**Kick-off: foldable mini camera quadcopter**

We are to develop a small folding quadcopter with a live camera for a toy brand that supplies supermarket chains. They want a gift that a beginner can fly and carry in a bag. They expect 200,000 a year and reopen the price every spring, so the aircraft without its handset should leave us at no more than US$9.

- **Size:** folded, with propellers fitted, it must lie in a tray 220 x 170 x 60 mm. In flight, with the rotors' sweep, it must fit a 330 mm square.
- **Mass:** at most 140 g ready to fly.
- **Flight:** 0.14 h (about 8 minutes) of hover on a 3.7 V rechargeable supply, with a budget of 11 W. The owner swaps the battery without tools.
- **Camera:** set by hand anywhere from level to straight down, and it stays there in flight.
- **Rough landings:** it must survive coming down on one rotor's housing at ten times its weight.
- **Use:** indoors and in calm, dry air outdoors, by people who won't read the instructions. A propeller of the wrong hand must not fit.
- **Accessories:** the brand's existing blade guards need a level slot, 20 mm wide and 3.3 mm high, facing outward at each rotor. The existing 2.4 GHz handset and phone app stay.
- **Safety:** EN 71-1 and EN 62115. No wiring or cell within a child's reach, and no overheating when a rotor is held.
- **Repair:** the brand's service desk swaps broken parts with a screwdriver, without soldering.

We have a toolroom, moulding and painting halls, light metalworking and assembly lines. Around us are suppliers of electronics, small motors, springs, turned, stamped and sintered parts, castings, rubber, foam, packaging and fasteners.

---

**1. What the brief asks in numbers**

I plan on 120 g, under the 140 g limit. Each rotor then carries 0.12 x 9.81 / 4 = 0.29 N in hover. A landing at ten times the weight puts 12 N on one rotor housing. The battery must give 11 W x 0.14 h = 1.5 Wh.

**2. Large, slow, geared rotors**

The simplest drive is a propeller of about 65 mm straight on a small motor. The ideal hover power for 120 g is about 3.4 W with four 135 mm rotors. It rises inversely with diameter, to about 7.1 W at 65 mm. Motors and blades would then have to be 65% efficient to stay within 11 W, which small brushed motors won't reach. So I take 135 mm propellers and gear them down.

The rotors stand 155 mm apart across and 145 mm along. The discs clear each other by at least 10 mm and sweep 290 x 280 mm.

Brushless motors would last longer, but each needs a three-phase driver. The US$9 aim decides for brushed coreless motors, 8.5 x 20 mm, with one transistor each.

**3. One gear stage, matched to the motor**

Nine teeth drive 54 at module 0.4. That gives 6:1 at 12.6 mm centres, so the motor stands upright just inboard of the rotor.

- **Speed:** the motor turns at 46,000 rpm free. At 1.3 A its 0.54 ohm winding takes 0.7 V of the 3.7 V, which leaves about 37,000 rpm, or 6,200 at the rotor.
- **Torque:** the motor gives 3.7 V / 4,817 rad/s = 0.77 mN m per ampere. At 2.2 A and 6:1 that is 10 mN m, or about 8.5 after losses. Hover needs an estimated 3.2.
- **Bearings:** the 1.47 mm shaft runs in two bronze bushes with 16 mm between their centres. Lift passes through the propeller's screw, the coupling and the shaft to the gear's hub, which bears on the lower bush.

The shaft is hardened stainless steel. The pinion is PA6 and the gear acetal, so that unlike plastics run together.

**4. Arms short enough to fold past each other**

All four arms swing 120° toward the waist. With 38 mm from hinge to rotor, the hinges lie 107 mm apart along the body. Each folded arm reaches 53.15 mm to the ear of its gear cover, so the front and rear ears clear by 0.7 mm. With the rotors in the same places, a 40 mm arm would overlap its neighbour by 5.3 mm.

The folded pods stand 1.4 mm off a body 59.4 mm wide. The blades lie side by side at 40° to the cross axis, above the body. That makes the folded aircraft 196 mm wide.

**5. A hinge that stays open in flight**

The arm's root is a sleeve 8.4 mm tall. It turns on 4.5 mm posts that both shells put through it, and a screw from below closes each pair. The 12 N landing gives 12 x 38 = 456 N mm there, so a spine ties the sleeve to the arm's roof. The arm's cover carries none of it.

Each rotor turns the same way as its arm folds, so its reaction, 8.5 mN m at most, presses the arm against its open stop. Turned the other way, it would push the arm toward folding, and only the detent would resist. A springy tab of the bottom shell presses a 45° nose into a notch with about 2 N at 4.85 mm radius. That holds 9.7 mN m without friction, and an estimated 20 with it. Vibration can take the friction away, and 9.7 against 8.5 would be too little to keep an arm from folding in flight. The motors' polarity matches these directions of rotation, and the firmware's yaw control is set for them.

The notches lie 120° apart. The same pair serves open and folded, left and right, so one arm mould serves all four corners.

**6. Propellers that can't be mixed up**

Diagonal rotors turn alike, so there are two hands of propeller. Each sits on an acetal coupling, one with two driving flats and the other with three. Neither propeller goes on the other's coupling. The propellers are PP, which bends in a strike where a stiffer plastic would chip.

**7. Body and battery**

Two ABS shells with 1 mm walls meet at 17 mm height. Thicker walls would cost mass, and with it flight time. The power button is a tab cut free in the top shell, right over a tall switch, which saves a part. No rib stands under the middle of the glossy top plate, where a sink would show.

The cell holds 0.6 Ah x 3.7 V = 2.2 Wh. It is boxed in a closed case, 81 x 28 x 11 mm, that slides in from the tail, latches and mates with a keyed socket. A loose pouch with a plug on a lead would be cheaper, but it would put the cell and its wires in a child's hands.

**8. Camera and lamps**

The camera turns on two moulded pins under the nose, with an O-ring on each for friction. Its slots are open at the top. The lamp lens closes them, and one lug of the lens ends the tilt at both 0° and 90°. So one PC moulding does three jobs.

**9. Wiring and held rotors**

A standing motor would draw 3.7 / 0.54 = 6.9 A, and four would draw 27 A through a 10 A battery plug. The controller therefore holds each motor to 2.2 A, and stops all four after half a second at that limit.

Two 0.8 mm leads run inside each arm and past its hinge. A fork in the shoulder holds their slack away from the battery. The motors', lamps' and WiFi module's leads plug into the flight board.

**Making**

- **Shells, arms, covers, trim, camera housing and battery case:** moulded in ABS. A slide in the arm's mould forms the guard's slot. Windows in the bottom shell's floor let the steel form the hinge tabs' noses and the battery's hooks. The trim is sprayed light grey.
- **Lens:** moulded in smoked PC.
- **Propellers:** moulded in PP.
- **Pinion, gear and couplings:** moulded. Teeth and bore lie in one mould half, so that they run true.
- **Rotor shaft:** turned from bar, knurled, hardened and ground.
- **Flight board:** FR4, populated on one face apart from the battery's socket, which hangs below.
- **Foams:** die-cut.
- **Bought:** motors, bushes, cell, camera, WiFi module, LEDs, O-rings, connectors, switch and 28 tapping screws in two sizes.

**Assembly and service**

1. Press the pinions on the motors and the gears on the shafts, flush on an anvil.
2. Press bushes and motors into the arms. Insert each shaft from below and press its coupling home, which leaves 0.3 mm of end play without a feeler. Screw on the covers.
3. Build the camera, lamps, board and battery. Glue the trim to the top shell.
4. Lay the WiFi module, camera, lamps and board in the bottom shell, set the arms on their posts and plug in the leads.
5. Close the body with eight screws from below. Fit the propellers, then the battery.

The spare for a broken drive is a whole arm. It comes out after those eight screws and one plug.

**Check against the brief**

- **Folded in 220 x 170 x 60 mm:** met, 196 x 151 x 52 mm with the battery's grip, once the blades are turned side by side. Blades left square across the body would take 224 mm.
- **330 mm square in flight:** met, 290 x 280 mm.
- **140 g:** to be tested. The estimate is about 120 g.
- **0.14 h at 11 W:** the time is to be tested, and the power is missed. The 11 W would do for 105 g; at 120 g hover may take 11 x (120/105)^1.5 = 13.4 W, and 0.14 h would use about 85% of the charge. Will you allow 13.4 W? Otherwise 15 g must come off the aircraft. The model doesn't have that saving, and with walls of only 1 mm I have yet to find where.
- **Camera from level to straight down:** range met, 0° to 90°. Its hold in flight is to be tested.
- **Landing at ten times the weight:** missed as drawn. I estimate 25 to 35 MPa in the arm's root and about 40 in one corner, which is close to what ABS bears. That corner needs a larger radius or a thicker wall, which the model doesn't have. Its size has to be worked out from the stress there before the landing is tested, and it may add a little mass.
- **Wrong propeller won't fit, guard slot, battery without tools, repair without soldering:** met. A wrong propeller's flats, 1.4 mm off the axis, stop on the spigot's 1.75 mm round. The slot is 20 x 3.3 mm, a finger frees the battery, and electrical spares plug in.
- **No wiring within reach:** missed. With the battery out, a finger reaches the board and leads through the floor's 24 x 54 mm opening; the 10 mm high windows at the hinges bare the motors' leads too. The model still lacks a roof over the bay and shields at the hinges.
- **EN 71-1, EN 62115, reach to the cell, heat of a held rotor, link to the handset and app, beginners' use in calm, dry air:** to be tested. Under a third of full throttle a held motor draws less than 2.2 A and isn't stopped: the limit must fall with the throttle first.
- **US$9 at 200,000 a year:** not costed. Parts, moulds and labour have to be priced before tooling. Brushed motors, moulded gears, one arm mould, the integral button and the lens with three jobs serve it.

Other weak spots: the open arm's stop bears an estimated 10 N at the rotor before it sets, and a hard knock can exceed that. The 0.9 mm rib behind it must grow, by how much is still to be worked out. Brushed motors wear. Their life has to be measured, and what life do you expect?

design.py (build123d, millimetres) builds the pieces and their assembly, and ends with product, the parts list, where each made piece names the folder of its shop programs. Its other words: bodies: what moves as one, the first standing still; joins: how the copies of a body hold; joints: a tree, each at 0 in the pose drawn; after: joints that move first; holds_by: the pair that keeps a setting, or hand, or load; stops: copies that meet at the end of a range; couples: gears, screws, belts and cables; followers: pushed along until they touch; cables: drawn only; order: each copy with the way it comes from, and how far; show: about six seconds of the product at work; comes_out: pulls right out; limbs: a latch, tab or flap that bends as part of its piece; yearly: how many are made in a year; spec: the ratings, loads, sizes and flows of such a product; drives: what moves each axis; balances: it walks, flies, swims or balances. Part 1 of 3:

FILE: design.py
"""Folding camera quadcopter with four geared rotors. The nose points to -y, the aircraft's left side to +x."""

import math
from functools import cache

from build123d import *


# Mouldings
WALL = 1.0
DRAFT = 1.0
CORE_DRAFT = 0.7
SHUT_OFF = 3  # draft where steel shuts on steel
RIB = 0.9
SEAM_Z = 17  # where the two shells meet
CRUSH = 0.1  # by which ribs and flats are tight on the diameter of what is pressed in

# Tapping screws: thread, clearance hole, pilot hole, room for the head, boss
BIG_D, BIG_HOLE, BIG_PILOT, BIG_HEAD, BIG_BOSS = 1.7, 2.1, 1.35, 3.8, 3.8
SMALL_D, SMALL_HOLE, SMALL_PILOT, SMALL_HEAD, SMALL_BOSS = 1.4, 1.7, 1.1, 3.2, 3.3
SHELL_SCREW_L, COVER_SCREW_L = 8, 5

# Body in plan, left half: corners (x, y) or (x, y, radius)
NOSE_Y, TAIL_Y, SIDE_X = -72.3, 73, 29.7
WIDE_END, WAIST_START, TONGUE_END = (SIDE_X, -15), (23.6, -7), (12.9, 63)
TOP_PLAN = [(20, NOSE_Y), (SIDE_X, -59), WIDE_END, WAIST_START, TONGUE_END]
WAIST_PLAN = [(24.3, -14), (24.3, 22)]
TAIL_PLAN = [(20, 1), (SIDE_X, 31, 12), (25.9, 71, 6), (14.6, TAIL_Y)]
DECK_PLAN = [(15.5, 31), (21.5, 38.5, 5), (18.9, 64.8, 4), (8, 66.2)]
HULL_FRONT_Y = -58
HULL_PLAN = [(23, HULL_FRONT_Y), (SIDE_X, -51), WIDE_END, WAIST_START]

# Body, heights
CROWN_Y, CROWN_Z, CROWN_ALONG_R, CROWN_ACROSS_R = -8, 34.3, 400, 180
BEVEL_W, BEVEL_H = 2.6, 3.8
RAMP_Y0, RAMP_Y1, RAMP_R = 46, 63.5, 45  # the tongue's end sinks into the deck
LEDGE_Z, LEDGE_BEVEL = 21.5, 1.8
SEAT_Z, SEAT_BEVEL_W, SEAT_BEVEL_H = 25.4, 1.1, 2.2
DECK_Z = 26.5
CHIN_Z = 15.2
BELLY_Z, BELLY_BEVEL = 1.5, 1.5
FLOOR_Z = BELLY_Z + WALL
FEET, FOOT_W, FOOT_L = [(27, 36), (27, -40)], 2.6, 8
VENT_Y, VENT_W, VENT_L, VENT_PITCH, VENTS = -20, 2.5, 14, 3.8, 7
SIDE_VENT_X, SIDE_VENT_Y, SIDE_VENT_L = 20.4, 39, 8  # beside the WiFi module and the battery

# Tail trim
TRIM_GAP, TRIM_TIP_Y = 0.25, 11
TRIM_PEGS, PEG_D, PEG_L = [(22.3, 25), (23.8, 48), (9, 69)], 1.8, 2.5
PEG_PLAY = 0.2

# Power button: a tab of the top shell on a neck, right over the switch's stem
BUTTON_Y, BUTTON_D, BUTTON_SLOT, NECK_W, NECK_Y = 12.5, 10.2, 0.8, 4.2, 21.5
SYMBOL_D, SYMBOL_W, SYMBOL_DEPTH = 7.6, 0.6, 0.15

# Shoulders and arms: x runs outward from the hinge, y toward the waist
ROTOR_X, ROTOR_Y, ARM_ANGLE, ARM_L = 77.5, 72.5, 30, 38
FOLD = 120
SHOULDER_PLAN = [(-27, -11), (1.2, -8.9), (6.8, -4.3), (6.8, 4.3), (1.2, 8.9), (-27, 11)]
SHOULDER_Z0, SHOULDER_Z1, SHOULDER_RIDGE = 9.5, 23.5, 4  # ridge: slope of the roof in degrees
SHOULDER_BEVEL_W, SHOULDER_BEVEL_H = 1.3, 2
WINDOW_Z0, WINDOW_Z1, WINDOW_R = 10.6, 20.6, 2  # the opening in which the arm swings
ARM_W, ARM_Z0, ARM_Z1, ARM_EDGE, ARM_BLEND = 10.5, 13, 20.3, 0.7, 1.5
PIVOT_D, PIVOT_PLAY, PIVOT_JOIN_Z, END_PLAY = 4.5, 0.2, 13.7, 0.15  # the posts of both shells, where they meet
ROOT_WALL, ROOT_X, ROOT_Z = 1.8, 2.8, 17.3  # x: where the side walls end, z: underside of the notched ring
ROOT_WALL_X0, ROOT_WALL_X1, ROOT_WALL_X2 = 3.8, 6, 9  # the walls are thickest from x0 to x1, and run out at x2
KNUCKLE_D, KNUCKLE_Z, SPINE_T, THRUST_RING_D = 7.2, 11.9, 1.0, 9
HINGE_SCREW_Z = 10.8
STOP_GAP, STOP_RIB_X = 0.03, 0.5  # between the arm and its stops; the free end of the rib behind the open arm's stop
DETENT_ANGLE = 180 + FOLD / 2  # one pair of notches then serves open and folded, left and right
# The detent presses with 2 N once the pivot's play is taken up. It holds the open arm with 20 mN m and lets go at 40
DETENT_DEPTH, DETENT_PRELOAD, DETENT_FLANK, DETENT_LAND = 0.3, PIVOT_PLAY / 2 + 0.35, 45, 0.3  # flank: degrees off the ring's tangent
DETENT_Z0, DETENT_Z1, DETENT_LEAD_IN = 18.8, 20.2, 0.5
DETENT_ROOT_W, DETENT_ROOT_T, DETENT_ASIDE = 8, 1.3, 1.6  # aside: the foot stands away from the shoulder's wall
DETENT_TIP_W, DETENT_TIP_T, DETENT_WINDOW_W = 3.2, 0.9, 2.3
DETENT_SEAT_R = ARM_W / 2 - 0.1 - DETENT_DEPTH
ARM_SCREW_X = 11
LEAD_D, LEAD_Z = 0.8, 15.1
FORK_X, FORK_Y, FORK_W, FORK_SLOT = -18.5, 6, 3.7, 1.5  # grips both leads, so that their slack stays in the shoulder
LEAD_SLACK = [(-8.5, 0), (-10, -6), (-15.3, -6)]  # the loop that the motor's leads give up as the arm folds

# Pods
POD_R, POD_END_X, POD_END_W, POD_CORNER = 13.5, 18.9, 12.4, 2
POD_Z0, POD_Z1, POD_BEVEL, POD_EDGE, COVER_T = 5.7, 24, 1.6, 0.5, 1.1
CONE_R0, CONE_R1, CONE_Z = 12.6, 4, 27.3
SLOTS, SLOT_PITCH, SLOT_R0, SLOT_R1, SPOKE_W, SPOKE_DEPTH = 8, 34, 4.8, 11.9, 1.4, 2.8
GUARD_W, GUARD_Z0, GUARD_Z1 = 20, 16.4, 19.7
POST_D, POST_Z0, POST_Z1, POST_BORE, POST_BLEND = 5.9, 12.5, 30.5, 3.3, 1
TOWER_D, TOWER_Z0, TOWER_Z1, TOWER_EDGE = 10.5, 19, 35.5, 1.2
LOBE_D, LOBE_R, DUCT_W = 4.2, 4.2, 2.2
TOWER_SLOT_W, TOWER_SLOT_Z, TOWER_SLOT_R = 1.5, 26, 3.2
COVER_BOSSES, OUTER_BOSS_Z, OUTER_RIB_W = [(17.5, 0), (51.3, 0)], 11.2, 1.8
COVER_VENTS, COVER_VENT_R0, COVER_VENT_R1 = 8, 3.4, 10.7
LEAD_SLOT_Y0, LEAD_SLOT_Y1 = 1.7, 4.2  # the motor's leads pass into the arm here

# Drive: coreless motor 8.5 x 20, spur stage 9 : 54
MOTOR_D, MOTOR_L, MOTOR_SHAFT, MOTOR_E, MOTOR_NOSE, MOTOR_Z = 8.5, 20, 1, 5, 3, 11.5
CRUSH_RIBS, CRUSH_RIB_W = 4, 0.6
MOTOR_POST_D, MOTOR_POST_R, MOTOR_POST_ANGLE, MOTOR_POST_GAP = 1.4, 3.7, 110, 0.2
MODULE, PINION_TEETH, GEAR_TEETH, SHIFT, BACKLASH = 0.4, 9, 54, 0.3, 0.15
CENTRES = MODULE * (PINION_TEETH + GEAR_TEETH) / 2
MOTOR_X = ARM_L - CENTRES
PINION_Z, PINION_W = MOTOR_Z - MOTOR_E, 3.6  # pressed on a flat anvil until the shaft's end meets it
GEAR_Z, GEAR_W, GEAR_RIM_D, GEAR_SPOKES, GEAR_SPOKE_W, GEAR_WEB, GEAR_HUB_D = 7.6, 2, 18, 6, 1.2, 1.2, 3.8
BUSH_D, BUSH_L, BUSH_BORE = 4, 2, 1.5
BUSH_RIBS, BUSH_BITE, BUSH_ROOM = 6, 0.06, 0.14  # on the diameter: the tips of pointed ribs crush, and the post's wall stays nearly unstretched
SHAFT_D, SHAFT_Z, SHAFT_L, SHAFT_CHAMFER = BUSH_BORE - 0.03, GEAR_Z, 31, 0.25
KNURL_D, KNURL_L, KNURL_BORE, KNURL_CONE = 1.3, 4.2, 1.22, 0.2
SHAFT_PLAY = 0.15  # at each end: the gear is pressed flush on an anvil, the coupling home on the shaft's end
COLLAR_D, COLLAR_L, SPIGOT_D, SPIGOT_FLAT, SPIGOT_Z = 5, 3.8, 3.5, 1.35, 47.4
COLLAR_Z = POST_Z1 + SHAFT_PLAY
FLATS_A, FLATS_B, FLAT_L = 2, 3, 6  # neither hand of propeller goes on the other's coupling

# Propellers. Blade rows at even steps from the hub: (y, z) of the leading edge, (y, z) of the trailing edge
PROP_D, HUB_Z, HUB_L, HUB_W, HUB_T, STEM_D = 135, 52, 13, 8, 1.6, 5.7
BLADE_ROOT, BLADE_STEP = 1.7, 6.05
BLADE_ROWS = [((3.2, 51.0), (-4.2, 47.0)), ((5.3, 51.0), (-7.5, 44.5)), ((7.3, 50.9), (-10.6, 42.1)), ((8.6, 50.7), (-12.9, 40.3)),
              ((8.5, 50.4), (-12.4, 40.8)), ((8.0, 50.1), (-11.3, 41.9)), ((7.4, 49.8), (-10.3, 42.9)), ((6.9, 49.5), (-9.2, 43.9)),
              ((6.4, 49.2), (-8.2, 44.8)), ((5.9, 48.9), (-7.2, 45.7)), ((5.4, 48.6), (-6.2, 46.5)), ((4.9, 48.3), (-5.2, 47.1))]
BLADE_STATIONS = [k / 3 for k in range(3 * len(BLADE_ROWS) - 2)]
BLADE_T, BLADE_EDGE, CAMBER, TIP_L = 0.9, 0.5, 0.07, 5.5
BLADE_ROOT_T, BLADE_ROOT_ROWS = 1.4, 3  # the blade thickens toward the hub
GUSSETS, GUSSET_T, GUSSET_Z = [(2.6, -4.3), (4.3, -5.1)], 0.7, 50.6  # the toes of two ribs on each blade's root
PROP_SEAT = 1.1  # under the screw's head
PROP_ANGLES = [-127.6, -53.4, -45.5, -131.5]

# Camera and lamps under the nose
CAMERA_Y, CAMERA_Z, CAMERA_W, CAMERA_H, CAMERA_L, CAMERA_R = -61, 8.5, 15, 10.5, 11, 3.5
CAMERA_WALL, TILT = 1.2, 90
LENS_HOLE, LENS_RING_D = 5, 8.4
TRUNNION_D, TRUNNION_L, RING_CORD, RING_GAP = 3, 3, 1, 0.7
CAMERA_STEP = 0.6
TILT_STOP, TILT_LUG_X, TILT_LUG_L = 4, 3, 7
SENSOR_W, SENSOR_T, BARREL_D, BARREL_L = 7, 3, 6, 3.5
SENSOR_RIB_X, SENSOR_PLAY = 2.6, 0.02
PAD_W, PAD_H, PAD_T, PAD_Y = 5, 4, 3, 0.7  # foam behind the sensor, squeezed by 30%
KEEPER_X, KEEPER_T, KEEPER_GAP = 8.5, 1.0, 0.1
NICHE_X, NICHE_Y0, NICHE_Y1 = CAMERA_W / 2 + RING_GAP, -67.2, -52.3
CHEEK_X, CHEEK_Y, CHEEK_Z = 13.2, -64.2, 4
LAMP_PLAN = [(9.6, -70.5), (19.2, -70.5), (21, -68), (17.6, -65.3), (9.6, -65.3)]
LAMP_Z, FLUTE_PITCH, FLUTE_D, FLUTES = 11.3, 1.6, 0.9, 6
LED_AT, LED_D = (16, -67.9), 3
LAMP_FLANGE_Z = CHIN_Z + 2 * WALL

# Screws between the shells; the wells of the front pair stand out under the nose
SHELL_SCREWS, NOSE_POST_Z = [(21.3, -62.5, 18), (20.3, 59, 14)], 6  # z: under the head
WELL_FLOOR, SOCKET_DEPTH = 1.6, 1.2
SEAM_TABS, SEAM_TAB_W, SEAM_TAB_DEPTH = [(SIDE_X, -24), (WAIST_PLAN[0][0], 2)], 2, 1.5

# Battery
CASE_W, CASE_H, CASE_Y0, CASE_WALL, CASE_R = 28, 11, -8, 0.9, 1.5
CASE_SEAM_Z = FLOOR_Z + CASE_H / 2
GRIP_W, GRIP_L, GRIP_BEAD = 14, 6, 0.8
BAY_PLAY, BAY_RIB_Z, BAY_ROOF_Z, RAIL_Y = 0.25, 4.5, FLOOR_Z + CASE_H + 0.2, 66.7
HOOK_Y0, HOOK_Y1, HOOK_LIP, HOOK_LEAD_IN = 26, 33, 2.1, 1.1
BAY_WINDOW_W, BAY_WINDOW_Y0, BAY_WINDOW_Y1 = 24, -5, 49
CELL_W, CELL_L, CELL_T, CELL_BOARD, CELL_Y, CELL_PLAY = 25, 42, 7.5, 4, -1, 0.4
TAPE_T = 0.8
LATCH_W, LATCH_T, LATCH_ROOT, LATCH_TIP, LATCH_SLOT, BARB_Y, BARB_L, BARB_H = 16, 1.5, 52, 66.5, 1, 65.5, 3, 1.1
BARB_PLAY, LATCH_ROOM, LATCH_WINDOW_L = 0.3, 1.5, 14
PLUG_W, PLUG_H, PLUG_OUT, PLUG_IN, PLUG_COLLAR, PLUG_KEY = 7, 4, 5, 3, 1, 1.2
SOCKET_L, SOCKET_WALL, SOCKET_LEG, SOCKET_PLAY = 7, 1, 0.8, 0.15

# Boards
BOARD_W, BOARD_Y0, BOARD_Y1, BOARD_T, BOARD_Z, BOARD_R = 38, -28, 21, 0.8, 18.8, 2
BOARD_SCREWS, BOSS_CORE_D = [(16.3, -15), (16.3, 8)], 1.5
BOARD_TOP = BOARD_Z + BOARD_T
SWITCH_W, SWITCH_H, SWITCH_BODY_H, SWITCH_BUTTON, SWITCH_SPAN, SWITCH_PY, SWITCH_TRAVEL = 6, 13, 3.5, 3.5, 9, 4.5, 0.25
WIFI_W, WIFI_L, WIFI_T, WIFI_Y, WIFI_SHIELD = 28, 20, 0.8, -38, (18, 12, 2.2)
RIBBON_AT, RIBBON_SOCKET, RIBBON_W, RIBBON_T = (-1.2, -46.2), (8, 2.6, 4), 4.5, 0.3
TAPE_W, TAPE_L, TAPE_R = 16, 24, 2
BAROMETER_AT, FOAM_W, FOAM_T, FOAM_R = (0, 4.5), 5, 4, 1
BATTERY_PADS, AERIAL_PAD = [(2.3, -17), (-2.3, -17)], (-17.5, -4.1)
# Side-entry sockets: width, depth, height, poles, pitch. Molex Pico-Lock 1.5 for the motors, JST SH for lamps and WiFi
MOTOR_SOCKET, LAMP_SOCKET, WIFI_SOCKET = (6.75, 6.1, 2, 2, 1.5), (4, 4.3, 2.9, 2, 1), (6, 4.3, 2.9, 4, 1)
MOTOR_SOCKET_X, LAMP_SOCKET_X, WIFI_SOCKET_X, SOCKET_SET_IN, PLUG_STANDS_OUT = 13, -4.3, 3.3, 1.2, 2
VOLTS, MOTOR_AMPS = 3.7, 2.2  # the current to which the controller holds each motor

# The four corners, in the order front left, front right, rear left, rear right
CORNERS = {"front left": (1, -1), "front right": (-1, -1), "rear left": (1, 1), "rear right": (-1, 1)}
HINGE_X = ROTOR_X - ARM_L * math.cos(math.radians(ARM_ANGLE))
HINGE_Y = ROTOR_Y - ARM_L * math.sin(math.radians(ARM_ANGLE))
ARMS = [Location((sx * HINGE_X, sy * HINGE_Y, 0), sy * ARM_ANGLE if sx > 0 else 180 - sy * ARM_ANGLE) for sx, sy in CORNERS.values()]
FOLDS = [-sx * sy for sx, sy in CORNERS.values()]  # 1: folds anticlockwise, seen from above
HANDS = FOLDS  # 1: the rotor turns anticlockwise, seen from above. Its reaction then presses the open arm against its stop


def lean(height, draft=DRAFT):
    return abs(height) * math.tan(math.radians(draft))


def polar(radius, angle, x=0):
    return x + radius * math.cos(math.radians(angle)), radius * math.sin(math.radians(angle))


def both_sides(half):
    """The points of the left side, then their mirror images."""
    return [*half, *[(-x, *rest) for x, *rest in reversed(half)]]


def rectangle(x0, x1, y0, y1, *radius):
    return [(x0, y0, *radius), (x1, y0, *radius), (x1, y1, *radius), (x0, y1, *radius)]


def sides(corners, k):
    """The directions of the two sides that meet at corner k, and the angle between them."""
    last, point, following = (Vector(*corners[i % len(corners)][:2]) for i in (k - 1, k, k + 1))
    before, after = (point - last).normalized(), (following - point).normalized()
    return before, after, math.atan2(before.cross(after).Z, before.dot(after))


def mitre(corners, k, inset):
    """Where corner k lies when every side is moved in by inset."""
    before, after, turn = sides(corners, k)
    point = Vector(*corners[k][:2]) + Vector(0, 0, 1).cross(before + after).normalized() * (inset / math.cos(turn / 2))
    return point.X, point.Y


def plan(corners, z, inset=0):
    """A level sketch through anticlockwise corners, every side moved in by inset."""
    ends, edges = [], []
    for k, (_, _, *rounded) in enumerate(corners):
        before, after, turn = sides(corners, k)
        corner = Vector(*mitre(corners, k, inset), z)
        radius = max(rounded[0] - math.copysign(1, turn) * inset, 0.2) if rounded else 0
        reach, bulge = radius * math.tan(abs(turn) / 2), radius / math.cos(turn / 2) - radius
        ends.append((corner - before * reach, corner + (after - before).normalized() * bulge, corner + after * reach))
    for (start, middle, end), (following, _, _) in zip(ends, ends[1:] + ends[:1]):
        if (end - start).length > 1e-6:
            edges.append(Edge.make_three_point_arc(start, middle, end))
        if (following - end).length > 1e-6:
            edges.append(Edge.make_line(end, following))
    return Face(Wire(edges))


def stack(corners, *levels):
    """A solid through one outline at several levels (z, inset)."""
    with BuildPart() as solid:
        loft([plan(corners, z, inset) for z, inset in levels], ruled=True)
    return solid.part


def block(corners, root, tip, inset=0, draft=DRAFT):
    """An outline drawn from the height root to the height tip, narrowing by its draft."""
    return stack(corners, (root, inset), (tip, inset + lean(tip - root, draft)))


def turned(*profile):
    """A round solid about z through the points (diameter, z) of its outside."""
    with BuildPart() as solid:
        with BuildSketch(Plane.XZ):
            Polygon((0, profile[0][1]), *[(d / 2, z) for d, z in profile], (0, profile[-1][1]), align=None)
        revolve(axis=Axis.Z)
    return solid.part


def boss(d, tip, root, draft=CORE_DRAFT):
    """A round boss or hole, d across at the height tip and wider toward the height root."""
    return turned((d, tip), (d + 2 * lean(root - tip, draft), root))


def rib(x0, x1, y0, y1, tip, root, draft=CORE_DRAFT):
    """A rib or slot of this size at the height tip, and thicker toward the height root."""
    return block(rectangle(x0, x1, y0, y1), tip, root, draft=-draft)


def flared_rib(*levels, x=0, thick=RIB):
    """A rib along y, through levels (z, y0, y1) from its tip to its root."""
    grown = [(z, y0, y1, lean(z - levels[0][0], CORE_DRAFT)) for z, y0, y1 in levels]
    with BuildPart() as solid:
        loft([plan(rectangle(x - thick / 2 - g, x + thick / 2 + g, y0 - g, y1 + g), z) for z, y0, y1, g in grown], ruled=True)
    return solid.part


def pilot(d, mouth, floor):
    """The hole of a tapping screw, with its lead-in."""
    way, taper = math.copysign(1, floor - mouth), 2 * lean(floor - mouth, CORE_DRAFT)
    return turned((d + 0.5, mouth), (d + 0.05, mouth + 0.3 * way), (d + 0.05 - taper, floor))


def crush_bore(d, play, flats, low, high):
    """A seat for a smooth pin of diameter d, which it grips between flats that give as the pin goes in."""
    with BuildPart() as bore:
        with BuildSketch(Plane.XY.offset(low)):
            Circle((d + play) / 2)
            RegularPolygon((d - CRUSH) / 2, flats, major_radius=False, mode=Mode.INTERSECT)
        extrude(amount=high - low)
    return bore.part


def bush_seat(mouth, floor):
    """A bore with room round the bush, and pointed ribs that start behind its lead-in."""
    way, bore = math.copysign(1, floor - mouth), BUSH_D + BUSH_ROOM
    tip = (BUSH_D - BUSH_BITE) / 2
    with BuildPart() as seat:
        add(turned((bore + 0.3, mouth), (bore, mouth + 0.2 * way), (bore, floor)))
        with BuildSketch(Plane.XY.offset(floor)):
            with PolarLocations(0, BUSH_RIBS):
                Polygon((tip, 0.02), (tip, -0.02), (tip + 0.2, -0.22), (tip + 0.2, 0.22), align=None)
        extrude(amount=mouth + 0.3 * way - floor, dir=(0, 0, 1), mode=Mode.SUBTRACT)
    return seat.part


def left_and_right(shape):
    return [shape, shape.mirror(Plane.YZ)]


def at_shoulders(shape):
    """Four copies of what is drawn for the front left shoulder."""
    return [(shape if fold > 0 else shape.mirror(Plane.XZ)).moved(place) for place, fold in zip(ARMS, FOLDS)]


def crown_height(x, y):
    return CROWN_Z - x**2 / (2 * CROWN_ACROSS_R) - (y - CROWN_Y) ** 2 / (2 * CROWN_ALONG_R)


@cache
def crown(inset):
    """All that lies under the doubly curved top of the body."""
    reach, length = SIDE_X + 5, TAIL_Y + 10
    with BuildPart() as solid:
        for y in (CROWN_Y - length, CROWN_Y, CROWN_Y + length):
            with BuildSketch(Plane.XZ.offset(-y)):
                with BuildLine():
                    side, middle = crown_height(reach, y) - inset, crown_height(0, y) - inset
                    Bezier((-reach, side), (0, 2 * middle - side), (reach, side))
                    Polyline((reach, side), (reach, 0), (-reach, 0), (-reach, side))
                make_face()
        loft()
    return solid.part


def top_plate(inset, low):
    """The plate over the nose, which runs out in the tongue; its bevel follows the crown."""
    corners, top = both_sides(TOP_PLAN), CROWN_Z + 1
    foot, knee, head = [], [], []
    for k, (x, y) in enumerate(corners):
        z = crown_height(x, y) - BEVEL_H - 0.3 * inset
        foot.append((*mitre(corners, k, inset - lean(SEAM_Z - low)), low))
        knee.append((*mitre(corners, k, inset + lean(z - SEAM_Z)), z))
        head.append((*mitre(corners, k, inset + lean(z - SEAM_Z) + (top - z) * BEVEL_W / BEVEL_H), top))
    with BuildPart() as plate:
        add(Solid.make_loft([Wire.make_polygon(ring) for ring in (foot, knee, head)], ruled=True))
        add(crown(inset), mode=Mode.INTERSECT)
        with BuildSketch(Plane.YZ):
            start, end = (RAMP_Y0, crown_height(0, RAMP_Y0) + 0.3 - inset), (RAMP_Y1, DECK_Z - 0.8 - 1.1 * inset)
            with BuildLine():
                RadiusArc(start, end, RAMP_R)
                Polyline(end, (end[0], top), (start[0], top), start)
            make_face()
        extrude(amount=SIDE_X, both=True, mode=Mode.SUBTRACT)
    return plate.part


def upper_block(corners, top, bevel_w, bevel_h, inset, low):
    """A drafted block above the seam with a bevel round its top."""
    knee, bevel_w = top - bevel_h - 0.4 * inset, bevel_w * (bevel_h - 0.6 * inset) / bevel_h
    return stack(corners, (low, inset - lean(SEAM_Z - low)), (knee, inset + lean(knee - SEAM_Z)), (top - inset, inset + lean(knee - SEAM_Z) + bevel_w))


def lower_block(corners, bottom, bevel, inset, high):
    """A drafted block under the seam with a bevel round its bottom."""
    knee = bottom + bevel + 0.4 * inset
    return stack(corners, (high, inset - lean(high - SEAM_Z)), (knee, inset + lean(SEAM_Z - knee)), (bottom + inset, inset + lean(SEAM_Z - knee) + bevel - 0.6 * inset))


def upper_shoulder(inset, low):
    fall, half = lean(12, SHOULDER_RIDGE), 12
    with BuildPart() as shoulder:
        add(upper_block(SHOULDER_PLAN, SHOULDER_Z1 + 0.1, SHOULDER_BEVEL_W * 1.3, SHOULDER_BEVEL_H * 1.3, inset, low))
        with BuildSketch(Plane.YZ):
            Polygon((-half, 0), (half, 0), (half, SHOULDER_Z1 - inset - fall), (0, SHOULDER_Z1 - inset), (-half, SHOULDER_Z1 - inset - fall), align=None)
        extrude(amount=ARM_L, both=True, mode=Mode.INTERSECT)
    return shoulder.part


@cache
def top_body(inset):
    """The body above the seam; with an inset, the room inside it, which runs past the seam."""
    low = SEAM_Z - bool(inset)
    with BuildPart() as body:
        add(top_plate(inset, low))
        add(upper_block(both_sides(WAIST_PLAN), LEDGE_Z, LEDGE_BEVEL, LEDGE_BEVEL, inset, low))
        add(upper_block(both_sides(TAIL_PLAN), SEAT_Z, SEAT_BEVEL_W, SEAT_BEVEL_H, inset, low))
        add(block(both_sides(DECK_PLAN), LEDGE_Z, DECK_Z - inset, inset))
        add(at_shoulders(upper_shoulder(inset, low)))
    return body.part


@cache
def bottom_body(inset):
    """The body under the seam; with an inset, the room inside it, which runs past the seam."""
    high = SEAM_Z + bool(inset)
    with BuildPart() as body:
        add(block(both_sides(TOP_PLAN[:4]), high, CHIN_Z + inset, inset - lean(high - SEAM_Z)))
        add(lower_block(both_sides(HULL_PLAN), BELLY_Z, BELLY_BEVEL, inset, high))
        add(lower_block(both_sides(WAIST_PLAN), BELLY_Z, BELLY_BEVEL, inset, high))
        add(lower_block(both_sides(TAIL_PLAN), BELLY_Z, BELLY_BEVEL, inset, high))
        add(lower_block(rectangle(-CHEEK_X, CHEEK_X, CHEEK_Y, NICHE_Y1), CHEEK_Z, 1.2, inset, high))
        add(at_shoulders(lower_block(SHOULDER_PLAN, SHOULDER_Z0, 0.8, inset, high)))
        add(block(rectangle(-NICHE_X, NICHE_X, NICHE_Y0, NICHE_Y1), CHIN_Z + inset, 0, -inset, -CORE_DRAFT), mode=Mode.SUBTRACT)
    return body.part


def arm_window():
    """The opening through which an arm swings; its two ends are the arm's stops."""
    side, way = ARM_W / 2 + STOP_GAP, Vector(*polar(1, FOLD))
    near, far = (Vector(*polar(side, FOLD + 90)) + way * s for s in (10.5, 18))
    corners = [(2, -side), (10, -side), (10, far.Y), (far.X, far.Y), (near.X, near.Y), (0, near.Y)]
    widest = lean(SEAM_Z - ARM_Z0, SHUT_OFF)
    with BuildPart() as window:
        add(stack(corners, *[(z, lean(z - SEAM_Z, SHUT_OFF) - widest) for z in (WINDOW_Z0, SEAM_Z, WINDOW_Z1)]))
        # the round lower corner of its inner end
        with BuildSketch(Plane(near, x_dir=Vector(*polar(1, FOLD - 90)), z_dir=-way)):
            with BuildLine():
                RadiusArc((0, WINDOW_Z0 + WINDOW_R), (WINDOW_R, WINDOW_Z0), -WINDOW_R)
                Polyline((WINDOW_R, WINDOW_Z0), (WINDOW_R, WINDOW_Z0 - 1), (0, WINDOW_Z0 - 1), (0, WINDOW_Z0 + WINDOW_R))
            make_face()
        extrude(amount=-ARM_W, mode=Mode.SUBTRACT)
    return window.part


def stop_rib(root):
    """Carries the open arm's stop on inward, flush with its face, and ties it to the shoulder's floor or roof."""
    face = ARM_W / 2 + STOP_GAP + lean(SEAM_Z - ARM_Z0, SHUT_OFF)
    levels = [(z, lean(z - SEAM_Z, CORE_DRAFT), lean(z - SEAM_Z, SHUT_OFF)) for z in (SEAM_Z, root)]
    with BuildPart() as solid:
        loft([plan(rectangle(STOP_RIB_X - grow, ROOT_WALL_X1, -face - RIB - grow, slope - face), z) for z, grow, slope in levels])
    return solid.part


def button_slot():
    with BuildPart() as slot:
        with BuildSketch(Plane.XY.offset(crown_height(0, BUTTON_Y) - 3)):
            for grow, mode in ((2 * BUTTON_SLOT, Mode.ADD), (0, Mode.SUBTRACT)):
                with Locations((0, BUTTON_Y)):
                    Circle((BUTTON_D + grow) / 2, mode=mode)
                    Rectangle(NECK_W + grow, NECK_Y - BUTTON_Y, align=(Align.CENTER, Align.MIN), mode=mode)
        extrude(amount=4)
    return slot.part


def button_symbol():
    with BuildPart() as symbol:
        with BuildSketch(Plane.XY.offset(CROWN_Z - 2)):
            with Locations((0, BUTTON_Y)):
                Circle(SYMBOL_D / 2 + SYMBOL_W / 2)
                Circle(SYMBOL_D / 2 - SYMBOL_W / 2, mode=Mode.SUBTRACT)
                Rectangle(SYMBOL_D / 2, SYMBOL_D, align=(Align.CENTER, Align.MAX), mode=Mode.SUBTRACT)
                Rectangle(SYMBOL_W, SYMBOL_D / 2 + SYMBOL_W / 2, align=(Align.CENTER, Align.MAX))
        extrude(amount=3)
        add(crown(SYMBOL_DEPTH), mode=Mode.SUBTRACT)
    return symbol.part


def top_fittings():
    """What hangs from the top shell's inside. No rib stands under the glossy plate, where it would show as a sink."""
    high = CROWN_Z + 1
    with BuildPart() as hinge:
        add(turned((PIVOT_D - 0.6, PIVOT_JOIN_Z), (PIVOT_D, PIVOT_JOIN_Z + 0.4), (PIVOT_D + 2 * lean(SHOULDER_Z1 - PIVOT_JOIN_Z, CORE_DRAFT), SHOULDER_Z1)))
        add(boss(THRUST_RING_D, ARM_Z1 + END_PLAY, SHOULDER_Z1) - boss(THRUST_RING_D - 2 * WALL, ARM_Z1 + END_PLAY, SHOULDER_Z1, -CORE_DRAFT))
    with BuildPart() as fittings:
        add([*at_shoulders(hinge.part), *at_shoulders(stop_rib(SHOULDER_Z1))])
        with Locations(*both_sides(SHELL_SCREWS)):
            add(turned((BIG_BOSS - 0.6, WELL_FLOOR), (BIG_BOSS, WELL_FLOOR + 0.3), (BIG_BOSS + 2 * lean(SEAM_Z, CORE_DRAFT), SEAM_Z)))
        # the rail over the battery, whose root lies under the trim
        add(rib(-RIB / 2, RIB / 2, RAIL_Y, TAIL_Y, BAY_ROOF_Z, SEAT_Z))
        # ribs on edge, whose ends back the bottom shell's walls
        for x, y in SEAM_TABS:
            inside, ends = x - WALL - 0.15, (y - RIB / 2, y + RIB / 2)
            add(left_and_right(rib(inside - SEAM_TAB_W, inside, *ends, SEAM_Z - SEAM_TAB_DEPTH, SEAM_Z) + rib(inside - SEAM_TAB_W, inside + 0.5, *ends, SEAM_Z, high)))
        add(top_body(WALL / 2) + block(rectangle(-ROTOR_X, ROTOR_X, NOSE_Y, TAIL_Y - WALL / 2), SEAM_Z - 0.5, 0, draft=0), mode=Mode.INTERSECT)
    return fittings.part


@cache
def make_top_shell():
    with BuildPart() as shell:
        add(top_body(0))
        add(top_body(WALL), mode=Mode.SUBTRACT)
        add(at_shoulders(arm_window()), mode=Mode.SUBTRACT)
        add(top_fittings())
        # the lintel of the battery's bay
        half = CASE_W / 2 + BAY_PLAY + lean(BAY_ROOF_Z - FLOOR_Z, SHUT_OFF) - 0.3
        add(block(rectangle(-half, half, TAIL_Y - WALL, TAIL_Y), SEAM_Z, BAY_ROOF_Z, draft=CORE_DRAFT))
        add([button_slot(), button_symbol()], mode=Mode.SUBTRACT)
        with Locations(*ARMS):
            add(pilot(BIG_PILOT, PIVOT_JOIN_Z, SHOULDER_Z1 - WALL), mode=Mode.SUBTRACT)
        for (x, y, z), roof in zip(SHELL_SCREWS, (crown_height(*SHELL_SCREWS[0][:2]), SEAT_Z)):  # cored up to the roof
            with Locations(*both_sides([(x, y)])):
                add(pilot(BIG_PILOT, z + WELL_FLOOR, roof - WALL - 0.1), mode=Mode.SUBTRACT)
        with Locations(*[(x, y, SEAT_Z) for x, y in both_sides(TRIM_PEGS)]):
            Cylinder((PEG_D + PEG_PLAY) / 2, 2 * WALL + 0.2, mode=Mode.SUBTRACT)
    return shell.part


def detent_wedge(tip, back):
    """The outline of the detent's nose, from its land at the radius tip out to the radius back."""
    half = DETENT_LAND / 2 + (back - tip) / math.tan(math.radians(DETENT_FLANK))
    return [(tip, DETENT_LAND / 2), (tip, -DETENT_LAND / 2), (back, -half), (back, half)]


def detent_tab():
    """An upright spring, tapered from a wide foot, whose nose drops into the notches of the arm's root. It is drawn unbent, so its preload into the notch."""
    face, root, tip = ARM_W / 2 + 0.05, SHOULDER_Z0 + WALL / 2, DETENT_SEAT_R - DETENT_PRELOAD
    with BuildPart() as tab:
        levels = ((root, face - lean(DETENT_Z1 - root, CORE_DRAFT), DETENT_ROOT_T, DETENT_ROOT_W, DETENT_ASIDE), (DETENT_Z1, face, DETENT_TIP_T, DETENT_TIP_W, 0))
        loft([plan(rectangle(inner, inner + thick, -wide / 2 - aside, wide / 2 - aside), z) for z, inner, thick, wide, aside in levels])
        extrude(plan(detent_wedge(tip, face + 0.2), DETENT_Z0), amount=DETENT_Z1 - DETENT_Z0, dir=(0, 0, 1))
        # the nose slopes back at its top, where the arm is pushed down past it
        with BuildSketch(Plane.XZ):
            Polygon((tip, DETENT_Z1 - DETENT_LEAD_IN), (tip + DETENT_LEAD_IN, DETENT_Z1), (tip, DETENT_Z1), align=None)
        extrude(amount=DETENT_TIP_W, both=True, mode=Mode.SUBTRACT)
    return tab.part.rotate(Axis.Z, DETENT_ANGLE)


def detent_relief():
    """The room under the detent's nose, and the window in the floor through which the mould forms it."""
    tip, edge = DETENT_SEAT_R - DETENT_PRELOAD - 0.05, DETENT_WINDOW_W / 2
    with BuildPart() as relief:
        levels = [(z, lean(DETENT_Z0 - z, SHUT_OFF), lean(DETENT_Z0 - z, CORE_DRAFT)) for z in (SHOULDER_Z0 - 1, DETENT_Z0)]
        loft([plan(rectangle(tip - grow, ARM_W / 2 + 0.05 + back, -edge - grow, edge + grow), z) for z, grow, back in levels])
    return relief.part.rotate(Axis.Z, DETENT_ANGLE)


def lead_fork():
    """Stands on the shoulder's floor."""
    with BuildPart() as fork:
        with Locations((FORK_X, FORK_Y)):
            add(rib(-RIB / 2, RIB / 2, -FORK_W / 2, FORK_W / 2, SEAM_Z, SHOULDER_Z0 + WALL / 2))
            add(rib(-RIB, RIB, -FORK_SLOT / 2, FORK_SLOT / 2, LEAD_Z - LEAD_D, SEAM_Z), mode=Mode.SUBTRACT)
    return fork.part


def hook_block(low, high, back, margin=0):
    """A hook's outline from its lip back to x = back at the top; it widens downward, where steel shuts on steel beside it."""
    lip, top = CASE_W / 2 + BAY_PLAY - HOOK_LIP, BAY_ROOF_Z + HOOK_LEAD_IN + RIB
    levels = [(z, margin + lean(top - z, SHUT_OFF), lean(top - z, CORE_DRAFT)) for z in (low, high)]
    with BuildPart() as solid:
        loft([plan(rectangle(lip - grow, back + draft, HOOK_Y0 - grow, HOOK_Y1 + grow), z) for z, grow, draft in levels])
    return solid.part


def hook_relief():
    """The room under a hook's lip, with its lead-in, and the window in the floor through which the mould forms it."""
    high = BAY_ROOF_Z + HOOK_LEAD_IN
    with BuildPart() as relief:
        add(hook_block(BELLY_Z - 1, high, CASE_W / 2 + BAY_PLAY + 0.05, 0.02))
        with BuildSketch(Plane.YZ):
            Polygon((HOOK_Y0 - 1, BAY_ROOF_Z), (HOOK_Y1 - 3 * HOOK_LEAD_IN, BAY_ROOF_Z), (HOOK_Y1 + 0.2, high), (HOOK_Y0 - 1, high), align=None)
        extrude(amount=SIDE_X, mode=Mode.SUBTRACT)
    return relief.part


def boss_core(grow=0):
    """Hollows a board boss from below, up to a wall's thickness from its screw's hole."""
    return boss(BOSS_CORE_D + 2 * grow, BOARD_TOP - COVER_SCREW_L - 1 - WALL + grow, BELLY_Z - 1)


def screw_well():
    """The room for a shell screw, whose head bears on z = 0, and the socket that takes the top shell's boss."""
    return [boss(BIG_HEAD, 0, -SEAM_Z), boss(BIG_HOLE, -1, WELL_FLOOR + 1), boss(BIG_BOSS + 0.25, WELL_FLOOR, WELL_FLOOR + SOCKET_DEPTH + 1)]


def hinge_recess():
    return boss(BIG_HEAD, HINGE_SCREW_Z, SHOULDER_Z0 - 1)


def bay_mouth(high):
    half = CASE_W / 2 + BAY_PLAY
    return rib(-half, half, TAIL_Y - 2, TAIL_Y + 2, FLOOR_Z, high, SHUT_OFF)


def trunnion_slots():
    with BuildPart() as slots:
        with BuildSketch(Plane.YZ):
            radius, wide = TRUNNION_D / 2 + 0.08, TRUNNION_D / 2 + 0.08 + lean(SEAM_Z - CAMERA_Z, SHUT_OFF)
            with BuildLine():
                ThreePointArc((CAMERA_Y - radius, CAMERA_Z), (CAMERA_Y, CAMERA_Z - radius), (CAMERA_Y + radius, CAMERA_Z))
                Polyline((CAMERA_Y + radius, CAMERA_Z), (CAMERA_Y + wide, SEAM_Z), (CAMERA_Y - wide, SEAM_Z), (CAMERA_Y - radius, CAMERA_Z))
            make_face()
        extrude(amount=NICHE_X + 2 * WALL, both=True)
    return slots.part


def battery_socket_room():
    """The slot in the bay's end walls into which the socket drops with the flight board."""
    half = PLUG_W / 2 + SOCKET_WALL + SOCKET_PLAY
    return rib(-half, half, CASE_Y0 - SOCKET_L, CASE_Y0 + 1, CASE_SEAM_Z - PLUG_H / 2 - SOCKET_WALL - SOCKET_PLAY, SEAM_Z)


def bottom_fittings():
    """What stands on the bottom shell's inside."""
    low, bay, thrust = BELLY_Z + WALL / 2, CASE_W / 2 + BAY_PLAY, KNUCKLE_Z - END_PLAY
    with BuildPart() as fittings:
        add(left_and_right(rib(bay, bay + RIB, CASE_Y0 - 1, TAIL_Y, BAY_RIB_Z, low)))
        # two hooked walls keep the battery's plug in line with the socket, and the rear motors' leads off the battery
        add(left_and_right(hook_block(low, BAY_ROOF_Z + HOOK_LEAD_IN + RIB, bay + WALL + 0.05)))
        add(rib(-bay + 4, bay - 4, CASE_Y0 - 1.2, CASE_Y0 - 0.1, CASE_SEAM_Z + PLUG_H / 2, low))
        add(rib(-6.5, 6.5, CASE_Y0 - 3.6, CASE_Y0 - 2.6, CASE_SEAM_Z + PLUG_H / 2, low))
        add(battery_socket_room(), mode=Mode.SUBTRACT)
        with Locations(*both_sides(BOARD_SCREWS)):
            add(boss(SMALL_BOSS, BOARD_Z, low))
        for (x, y, z), root in zip(SHELL_SCREWS, (CHIN_Z + WALL / 2, low)):
            with Locations(*both_sides([(x, y)])):
                add(boss(BIG_HEAD + 2 * WALL, z + WELL_FLOOR + SOCKET_DEPTH, root))
        with Locations(*ARMS):
            add(turned((KNUCKLE_D + 0.1, SHOULDER_Z0 + WALL / 2), (KNUCKLE_D, thrust), (PIVOT_D, thrust), (PIVOT_D, PIVOT_JOIN_Z - 0.4), (PIVOT_D - 0.6, PIVOT_JOIN_Z)))
        add([*at_shoulders(detent_tab()), *at_shoulders(lead_fork()), *at_shoulders(stop_rib(SHOULDER_Z0 + WALL / 2))])
        add(bottom_body(WALL / 2) + block(rectangle(-ROTOR_X, ROTOR_X, NOSE_Y, TAIL_Y), SEAM_Z + 0.5, CROWN_Z, draft=0), mode=Mode.INTERSECT)
    return fittings.part


def camera_window():
    return rib(-NICHE_X, NICHE_X, NICHE_Y0, NICHE_Y1, CHIN_Z, SEAM_Z + 1)


@cache
def make_bottom_shell():
    with BuildPart() as shell:
        add(bottom_body(0))
        with Locations(*both_sides(FEET)):
            add(block(rectangle(-FOOT_W / 2, FOOT_W / 2, -FOOT_L / 2, FOOT_L / 2, 1), FLOOR_Z, 0, draft=5))
        with Locations(*both_sides([SHELL_SCREWS[0][:2]])):
            add(turned((BIG_HEAD + 1.4 * WALL, NOSE_POST_Z), (BIG_HEAD + 2.1 * WALL, NOSE_POST_Z + 0.6), (BIG_HEAD + 2.4 * WALL, CHIN_Z + WALL / 2)))
        add(bottom_body(WALL), mode=Mode.SUBTRACT)
        add(at_shoulders(arm_window()), mode=Mode.SUBTRACT)
        add(bottom_fittings())
        add([bay_mouth(SEAM_Z + 1), camera_window(), trunnion_slots()], mode=Mode.SUBTRACT)
        add(left_and_right(block(LAMP_PLAN, SEAM_Z, CHIN_Z - 0.1, -0.15)), mode=Mode.SUBTRACT)
        add([*at_shoulders(detent_relief()), *left_and_right(hook_relief())], mode=Mode.SUBTRACT)
        with Locations(*ARMS):
            add([hinge_recess(), boss(BIG_HOLE, HINGE_SCREW_Z - 1, SEAM_Z)], mode=Mode.SUBTRACT)
        with Locations(*both_sides(SHELL_SCREWS)):
            add(screw_well(), mode=Mode.SUBTRACT)
        with Locations(*both_sides(BOARD_SCREWS)):
            add([pilot(SMALL_PILOT, BOARD_Z, BOARD_TOP - COVER_SCREW_L - 1), boss_core()], mode=Mode.SUBTRACT)
        # vents, the opening under the battery, and the window in which its latch catches and is pressed
        with BuildSketch(Plane.XY.offset(BELLY_Z)):
            add(plan(rectangle(-BAY_WINDOW_W / 2, BAY_WINDOW_W / 2, BAY_WINDOW_Y0, BAY_WINDOW_Y1, 3), 0))
            with Locations((0, VENT_Y)), GridLocations(VENT_PITCH, 0, VENTS, 1):
                SlotOverall(VENT_L, VENT_W, rotation=90)
            with Locations(*both_sides([(SIDE_VENT_X, WIFI_Y), (SIDE_VENT_X, SIDE_VENT_Y)])), GridLocations(0, VENT_PITCH, 1, VENTS + 1):
                SlotOverall(SIDE_VENT_L, VENT_W)
            with Locations((0, BARB_Y + BARB_PLAY)):
                Rectangle(LATCH_W + 2, LATCH_WINDOW_L, align=(Align.CENTER, Align.MAX))
        extrude(amount=WALL, mode=Mode.SUBTRACT)
    return shell.part


@cache
def make_tail_trim():
    edge = SEAT_BEVEL_W + lean(SEAT_Z - SEAM_Z)
    with BuildPart() as trim:
        add(stack(both_sides(TAIL_PLAN), (SEAT_Z, edge), (DECK_Z - 0.3, edge + 0.1), (DECK_Z, edge + 0.4)))
        add(block(both_sides(DECK_PLAN), SEAT_Z, DECK_Z, -TRIM_GAP, -DRAFT), mode=Mode.SUBTRACT)
        add(block(both_sides(TOP_PLAN), SEAT_Z, DECK_Z, 0, -DRAFT), mode=Mode.SUBTRACT)
        split(bisect_by=Plane.XZ.offset(-TRIM_TIP_Y), keep=Keep.BOTTOM)
        with Locations(*both_sides(TRIM_PEGS)):
            add(turned((PEG_D - 0.6, SEAT_Z - PEG_L), (PEG_D, SEAT_Z - PEG_L + 0.5), (PEG_D, SEAT_Z)))
    return trim.part


@cache
def make_lamp_lens():
    """Two fluted lamps on a bridge that lies on the chin. It also keeps the camera in its slots and ends its tilt."""
    (x0, y0), (x1, _), side, (x2, y1) = LAMP_PLAN[:4]
    chin, keeper, stop_y = CHIN_Z + WALL, TRUNNION_D / 2 - 0.15, CAMERA_Y - TILT_STOP - 0.03
    with BuildPart() as lamp:
        add(stack(LAMP_PLAN, (chin, 0), (LAMP_Z + 0.5, lean(chin - LAMP_Z)), (LAMP_Z, 0.5)))
        with Locations(*[(x1 - 0.6 - k * FLUTE_PITCH, y0 - 0.1) for k in range(FLUTES)]):
            add(boss(FLUTE_D, CHIN_Z, LAMP_Z - 1, DRAFT), mode=Mode.SUBTRACT)
        flange = [(0, y0), (x1, y0), side, (x2, y1), (x2, y1 + 1.2), (x0 + 2, y1 + 1.2), (x0 + 0.4, CAMERA_Y + keeper + 0.3),
                  (NICHE_X, CAMERA_Y + keeper + 0.3), (NICHE_X, NICHE_Y0 - 0.4), (0, NICHE_Y0 - 0.4)]
        extrude(plan(flange, chin), amount=WALL, dir=(0, 0, 1))
        # a keeper reaches down to the camera's trunnion, and a fin up to the top shell, which holds all of it down
        add(rib(KEEPER_X, KEEPER_X + KEEPER_T, CAMERA_Y - keeper, CAMERA_Y + keeper, CAMERA_Z + TRUNNION_D / 2 + KEEPER_GAP, chin))
        fin = flared_rib((CROWN_Z - 4, CAMERA_Y - 4.5, CAMERA_Y - 1.5), (LAMP_FLANGE_Z, CAMERA_Y - 5, CAMERA_Y + keeper), x=KEEPER_X + KEEPER_T / 2, thick=KEEPER_T)
        add(fin & crown(WALL + KEEPER_GAP))
        with Locations(LED_AT):
            add(turned((LED_D + 0.06, LAMP_Z + WALL), (LED_D + 0.18, LAMP_FLANGE_Z - 0.3), (LED_D + 0.5, LAMP_FLANGE_Z)), mode=Mode.SUBTRACT)
        add(rib(x0 + 1.2, LED_AT[0] - 2.6, y0 + 1.5, y1 - 1.2, LAMP_Z + 1.2, LAMP_FLANGE_Z), mode=Mode.SUBTRACT)
    with BuildPart() as lens:
        add(left_and_right(lamp.part))
        # the stop of the camera's tilt
        extrude(plan(rectangle(TILT_LUG_X - 1.5, TILT_LUG_X + 1.5, NICHE_Y0 - 0.4, stop_y), chin), amount=WALL, dir=(0, 0, 1))
        extrude(plan(rectangle(TILT_LUG_X - 0.8, TILT_LUG_X + 0.8, NICHE_Y0 + 0.3, stop_y), chin), amount=chin - CAMERA_Z - CAMERA_H / 2 - 0.02, dir=(0, 0, -1))
    return lens.part


def pod_plan():
    """A drop: round about the rotor, narrow at the motor."""
    x, y = POD_END_X - ARM_L, POD_END_W / 2
    touch = math.degrees(math.atan2(y, x) - math.acos(POD_R / math.hypot(x, y)))
    corner = polar(POD_R / math.cos(math.radians(touch / 2)), touch / 2, ARM_L)
    return [(POD_END_X, -y, POD_CORNER), (corner[0], -corner[1], POD_R), (*corner, POD_R), (POD_END_X, y, POD_CORNER)]


def arm_plan(end):
    half = ARM_W / 2
    return [(-half, -half, half), (end, -half), (end, half), (-half, half, half)]


@cache
def pod_body(inset):
    low, top = POD_Z0 - bool(inset), POD_Z1 - inset
    with BuildPart() as pod:
        add(block(pod_plan(), low, top, inset - lean(POD_Z0 - low)))
        if not inset:
            fillet(pod.faces().sort_by(Axis.Z)[-1].edges(), POD_EDGE)
        with BuildSketch(Plane.XZ):
            x, z = POD_END_X + POD_BEVEL + 0.6 * inset, top
            Polygon((x + 1, z + 1), (x - 5, z + 1), (x - 5, z - 5), align=None)
        extrude(amount=POD_R, both=True, mode=Mode.SUBTRACT)
        with Locations((ARM_L, 0)):
            add(turned((2 * CONE_R0 - 0.6 * inset, top), (2 * CONE_R1, CONE_Z - inset)))
    return pod.part


def tower_body():
    with BuildPart() as tower:
        with Locations((MOTOR_X, 0)):
            add(turned((TOWER_D + 0.2, TOWER_Z0), (TOWER_D + 0.35, POD_Z1 - 0.5), (TOWER_D - 0.1, TOWER_Z1 - TOWER_EDGE), (TOWER_D - TOWER_EDGE, TOWER_Z1 - 0.3), (TOWER_D - 2.4 * TOWER_EDGE, TOWER_Z1)))
            with PolarLocations(LOBE_R, 4, 45):
                add(turned((LOBE_D - 0.05, TOWER_Z0), (LOBE_D + 0.15, POD_Z1 - 0.5), (LOBE_D - 0.1, TOWER_Z1 - 1.5 * TOWER_EDGE), (LOBE_D - TOWER_EDGE, TOWER_Z1 - 0.7), (LOBE_D - 2.4 * TOWER_EDGE, TOWER_Z1 - 0.2)))
    return tower.part


def crush_rib(low, high):
    """Grips the motor along its length, in a bore that has draft."""
    face, back = (MOTOR_D - CRUSH) / 2, MOTOR_D / 2 + 0.35
    with BuildPart() as crush:
        with BuildSketch(Plane.XZ):
            Polygon((back, low + 0.1), (back, high), (face, high), (face, low + 1.2), align=None)
        extrude(amount=CRUSH_RIB_W / 2, both=True)
    return crush.part


def motor_room(low):
    """The motor's seat, the room over it and the four ducts beside it, one of which takes the leads."""
    seat, cap = MOTOR_Z + MOTOR_L, TOWER_Z1 - WALL
    with BuildPart() as room:
        with Locations((MOTOR_X, 0)):
            add(turned((MOTOR_D + 0.5, low), (MOTOR_D + 0.15, seat), (MOTOR_D - 0.8, seat), (MOTOR_D - 1, cap)))
            with PolarLocations(0, CRUSH_RIBS, 22.5):
                add(crush_rib(low, seat), mode=Mode.SUBTRACT)
            with PolarLocations(0, 4, 45):
                reach = LOBE_R + LOBE_D / 2 - WALL
                add(stack([(2, -DUCT_W / 2), (reach, -DUCT_W / 2, 1), (reach, DUCT_W / 2, 1), (2, DUCT_W / 2)], (low, -0.1), (cap - 1.2, 0.12), (cap - 0.3, 0.5)))
    return room.part


def tower_slots():
    with BuildPart() as slots:
        with Locations((MOTOR_X, 0)), PolarLocations(0, 4):
            wide = TOWER_SLOT_W / 2 + lean(TOWER_Z1 - TOWER_SLOT_Z, SHUT_OFF)
            add(Solid.make_loft([plan(rectangle(MOTOR_D / 2 - 0.5, TOWER_D / 2 + 0.4, -TOWER_SLOT_W / 2, TOWER_SLOT_W / 2), TOWER_SLOT_Z).outer_wire(),
                                 plan(rectangle(TOWER_SLOT_R, TOWER_D / 2 + 1, -wide, wide), TOWER_Z1 + 0.2).outer_wire()]))
    return slots.part

def cone_slots():
    half = math.radians(SLOT_PITCH / 2)
    wide = [r * math.tan(half) - SPOKE_W / 2 / math.cos(half) for r in (SLOT_R0, SLOT_R1 - 0.3)]
    with BuildPart() as slots:
        with Locations((ARM_L, 0)), PolarLocations(0, SLOTS, -SLOT_PITCH * (SLOTS - 1) / 2, SLOT_PITCH * SLOTS):
            add(block([(SLOT_R0, -wide[0]), (SLOT_R1 - 0.3, -wide[1]), (SLOT_R1, 0), (SLOT_R1 - 0.3, wide[1]), (SLOT_R0, wide[0])], POD_Z1 - 1.6, CONE_Z + 1, draft=-DRAFT))
    return slots.part


def spokes():
    """The ribs under the strips between the cone's slots."""
    with BuildPart() as ribs:
        with PolarLocations(0, SLOTS + 1, -SLOT_PITCH * SLOTS / 2, SLOT_PITCH * SLOTS, endpoint=True):
            add(rib(2.5, POD_R - 0.85, -RIB / 2, RIB / 2, POD_Z1 - SPOKE_DEPTH, CONE_Z))
        with BuildSketch(Plane.XZ):
            Polygon((2, CONE_Z - SPOKE_DEPTH - 0.8), (POD_R, POD_Z1 - SPOKE_DEPTH), (POD_R, POD_Z1 - 0.85), (CONE_R1, CONE_Z - 0.6), (2, CONE_Z - 0.6), align=None)
        revolve(axis=Axis.Z, mode=Mode.INTERSECT)
    return ribs.part


def bearing_post():
    """It flares into the pod's cone."""
    r = POST_D / 2
    foot, neck = (r + POST_BLEND, CONE_Z), (r, CONE_Z + POST_BLEND + 0.2)
    with BuildPart() as post:
        with BuildSketch(Plane.XZ):
            with BuildLine():
                Polyline(neck, (r - 0.03, POST_Z1), (0, POST_Z1), (0, POST_Z0), (r, POST_Z0), (r + 0.2, CONE_Z - 0.5), foot)
                RadiusArc(foot, neck, 1.3 * POST_BLEND)
            make_face()
        revolve(axis=Axis.Z)
    return post.part


def guard_slot(reach):
    """The slot that takes a blade guard, drawn by a slide along x."""
    x0, slant = ARM_L + 6.5, lean(reach, DRAFT)
    with BuildPart() as slot:
        for x, grow in ((x0, 0), (x0 + reach, 2 * slant)):
            with BuildSketch(Plane.YZ.offset(x)):
                with Locations((0, (GUARD_Z0 + GUARD_Z1) / 2)):
                    Rectangle(GUARD_W + grow, GUARD_Z1 - GUARD_Z0 + grow)
        loft()
    return slot.part


def root_opening():
    """The root is open under the notched ring, so that the leads pass it at every angle."""
    return rib(-ARM_W, ROOT_X, -ARM_W, ARM_W, ROOT_Z, ARM_Z0 - 1, SHUT_OFF)


def knuckle():
    """The hinge's sleeve, as tall as the arm, and the spine that ties it to the roof and the cover's boss."""
    with BuildPart() as sleeve:
        add(boss(KNUCKLE_D, KNUCKLE_Z, ROOT_Z + 0.2))
        add(rib(KNUCKLE_D / 2 - 0.5, ARM_SCREW_X - 1, -SPINE_T / 2, SPINE_T / 2, ARM_Z0, ARM_Z1 - WALL + 0.2))
    return sleeve.part


def pivot_bore():
    """Narrowest where the posts of the two shells meet, with a lead-in at each end."""
    bore = PIVOT_D + PIVOT_PLAY
    top = bore + 2 * lean(ARM_Z1 - PIVOT_JOIN_Z - 0.7, CORE_DRAFT)
    return turned((bore + 0.4, KNUCKLE_Z), (bore + 0.03, KNUCKLE_Z + 0.3), (bore, PIVOT_JOIN_Z), (top, ARM_Z1 - 0.3), (top + 0.6, ARM_Z1))


def side_blends():
    """The fillets between the arm's sides and the pod."""
    start, end, top = (POD_END_X - ARM_BLEND, ARM_W / 2 - 0.02), (POD_END_X + 0.7, POD_END_W / 2 - 0.15), ARM_Z1 - ARM_EDGE
    with BuildPart() as blends:
        for z, draft in ((ARM_Z0, 0), (top, lean(top - ARM_Z0))):
            with BuildSketch(Plane((draft, -draft, z))):
                with BuildLine():
                    TangentArc(start, end, tangent=(1, 0))
                    Polyline(end, (end[0], start[1] - 0.6), (start[0], start[1] - 0.6), start)
                make_face()
        loft()
        mirror(about=Plane.XZ)
    return blends.part


def lead_slot():
    return rib(POD_END_X - 1, POD_END_X + 3.3, LEAD_SLOT_Y0 + 0.12, LEAD_SLOT_Y1 - 0.12, ARM_Z1 - WALL - 0.2, POD_Z0 - 1)
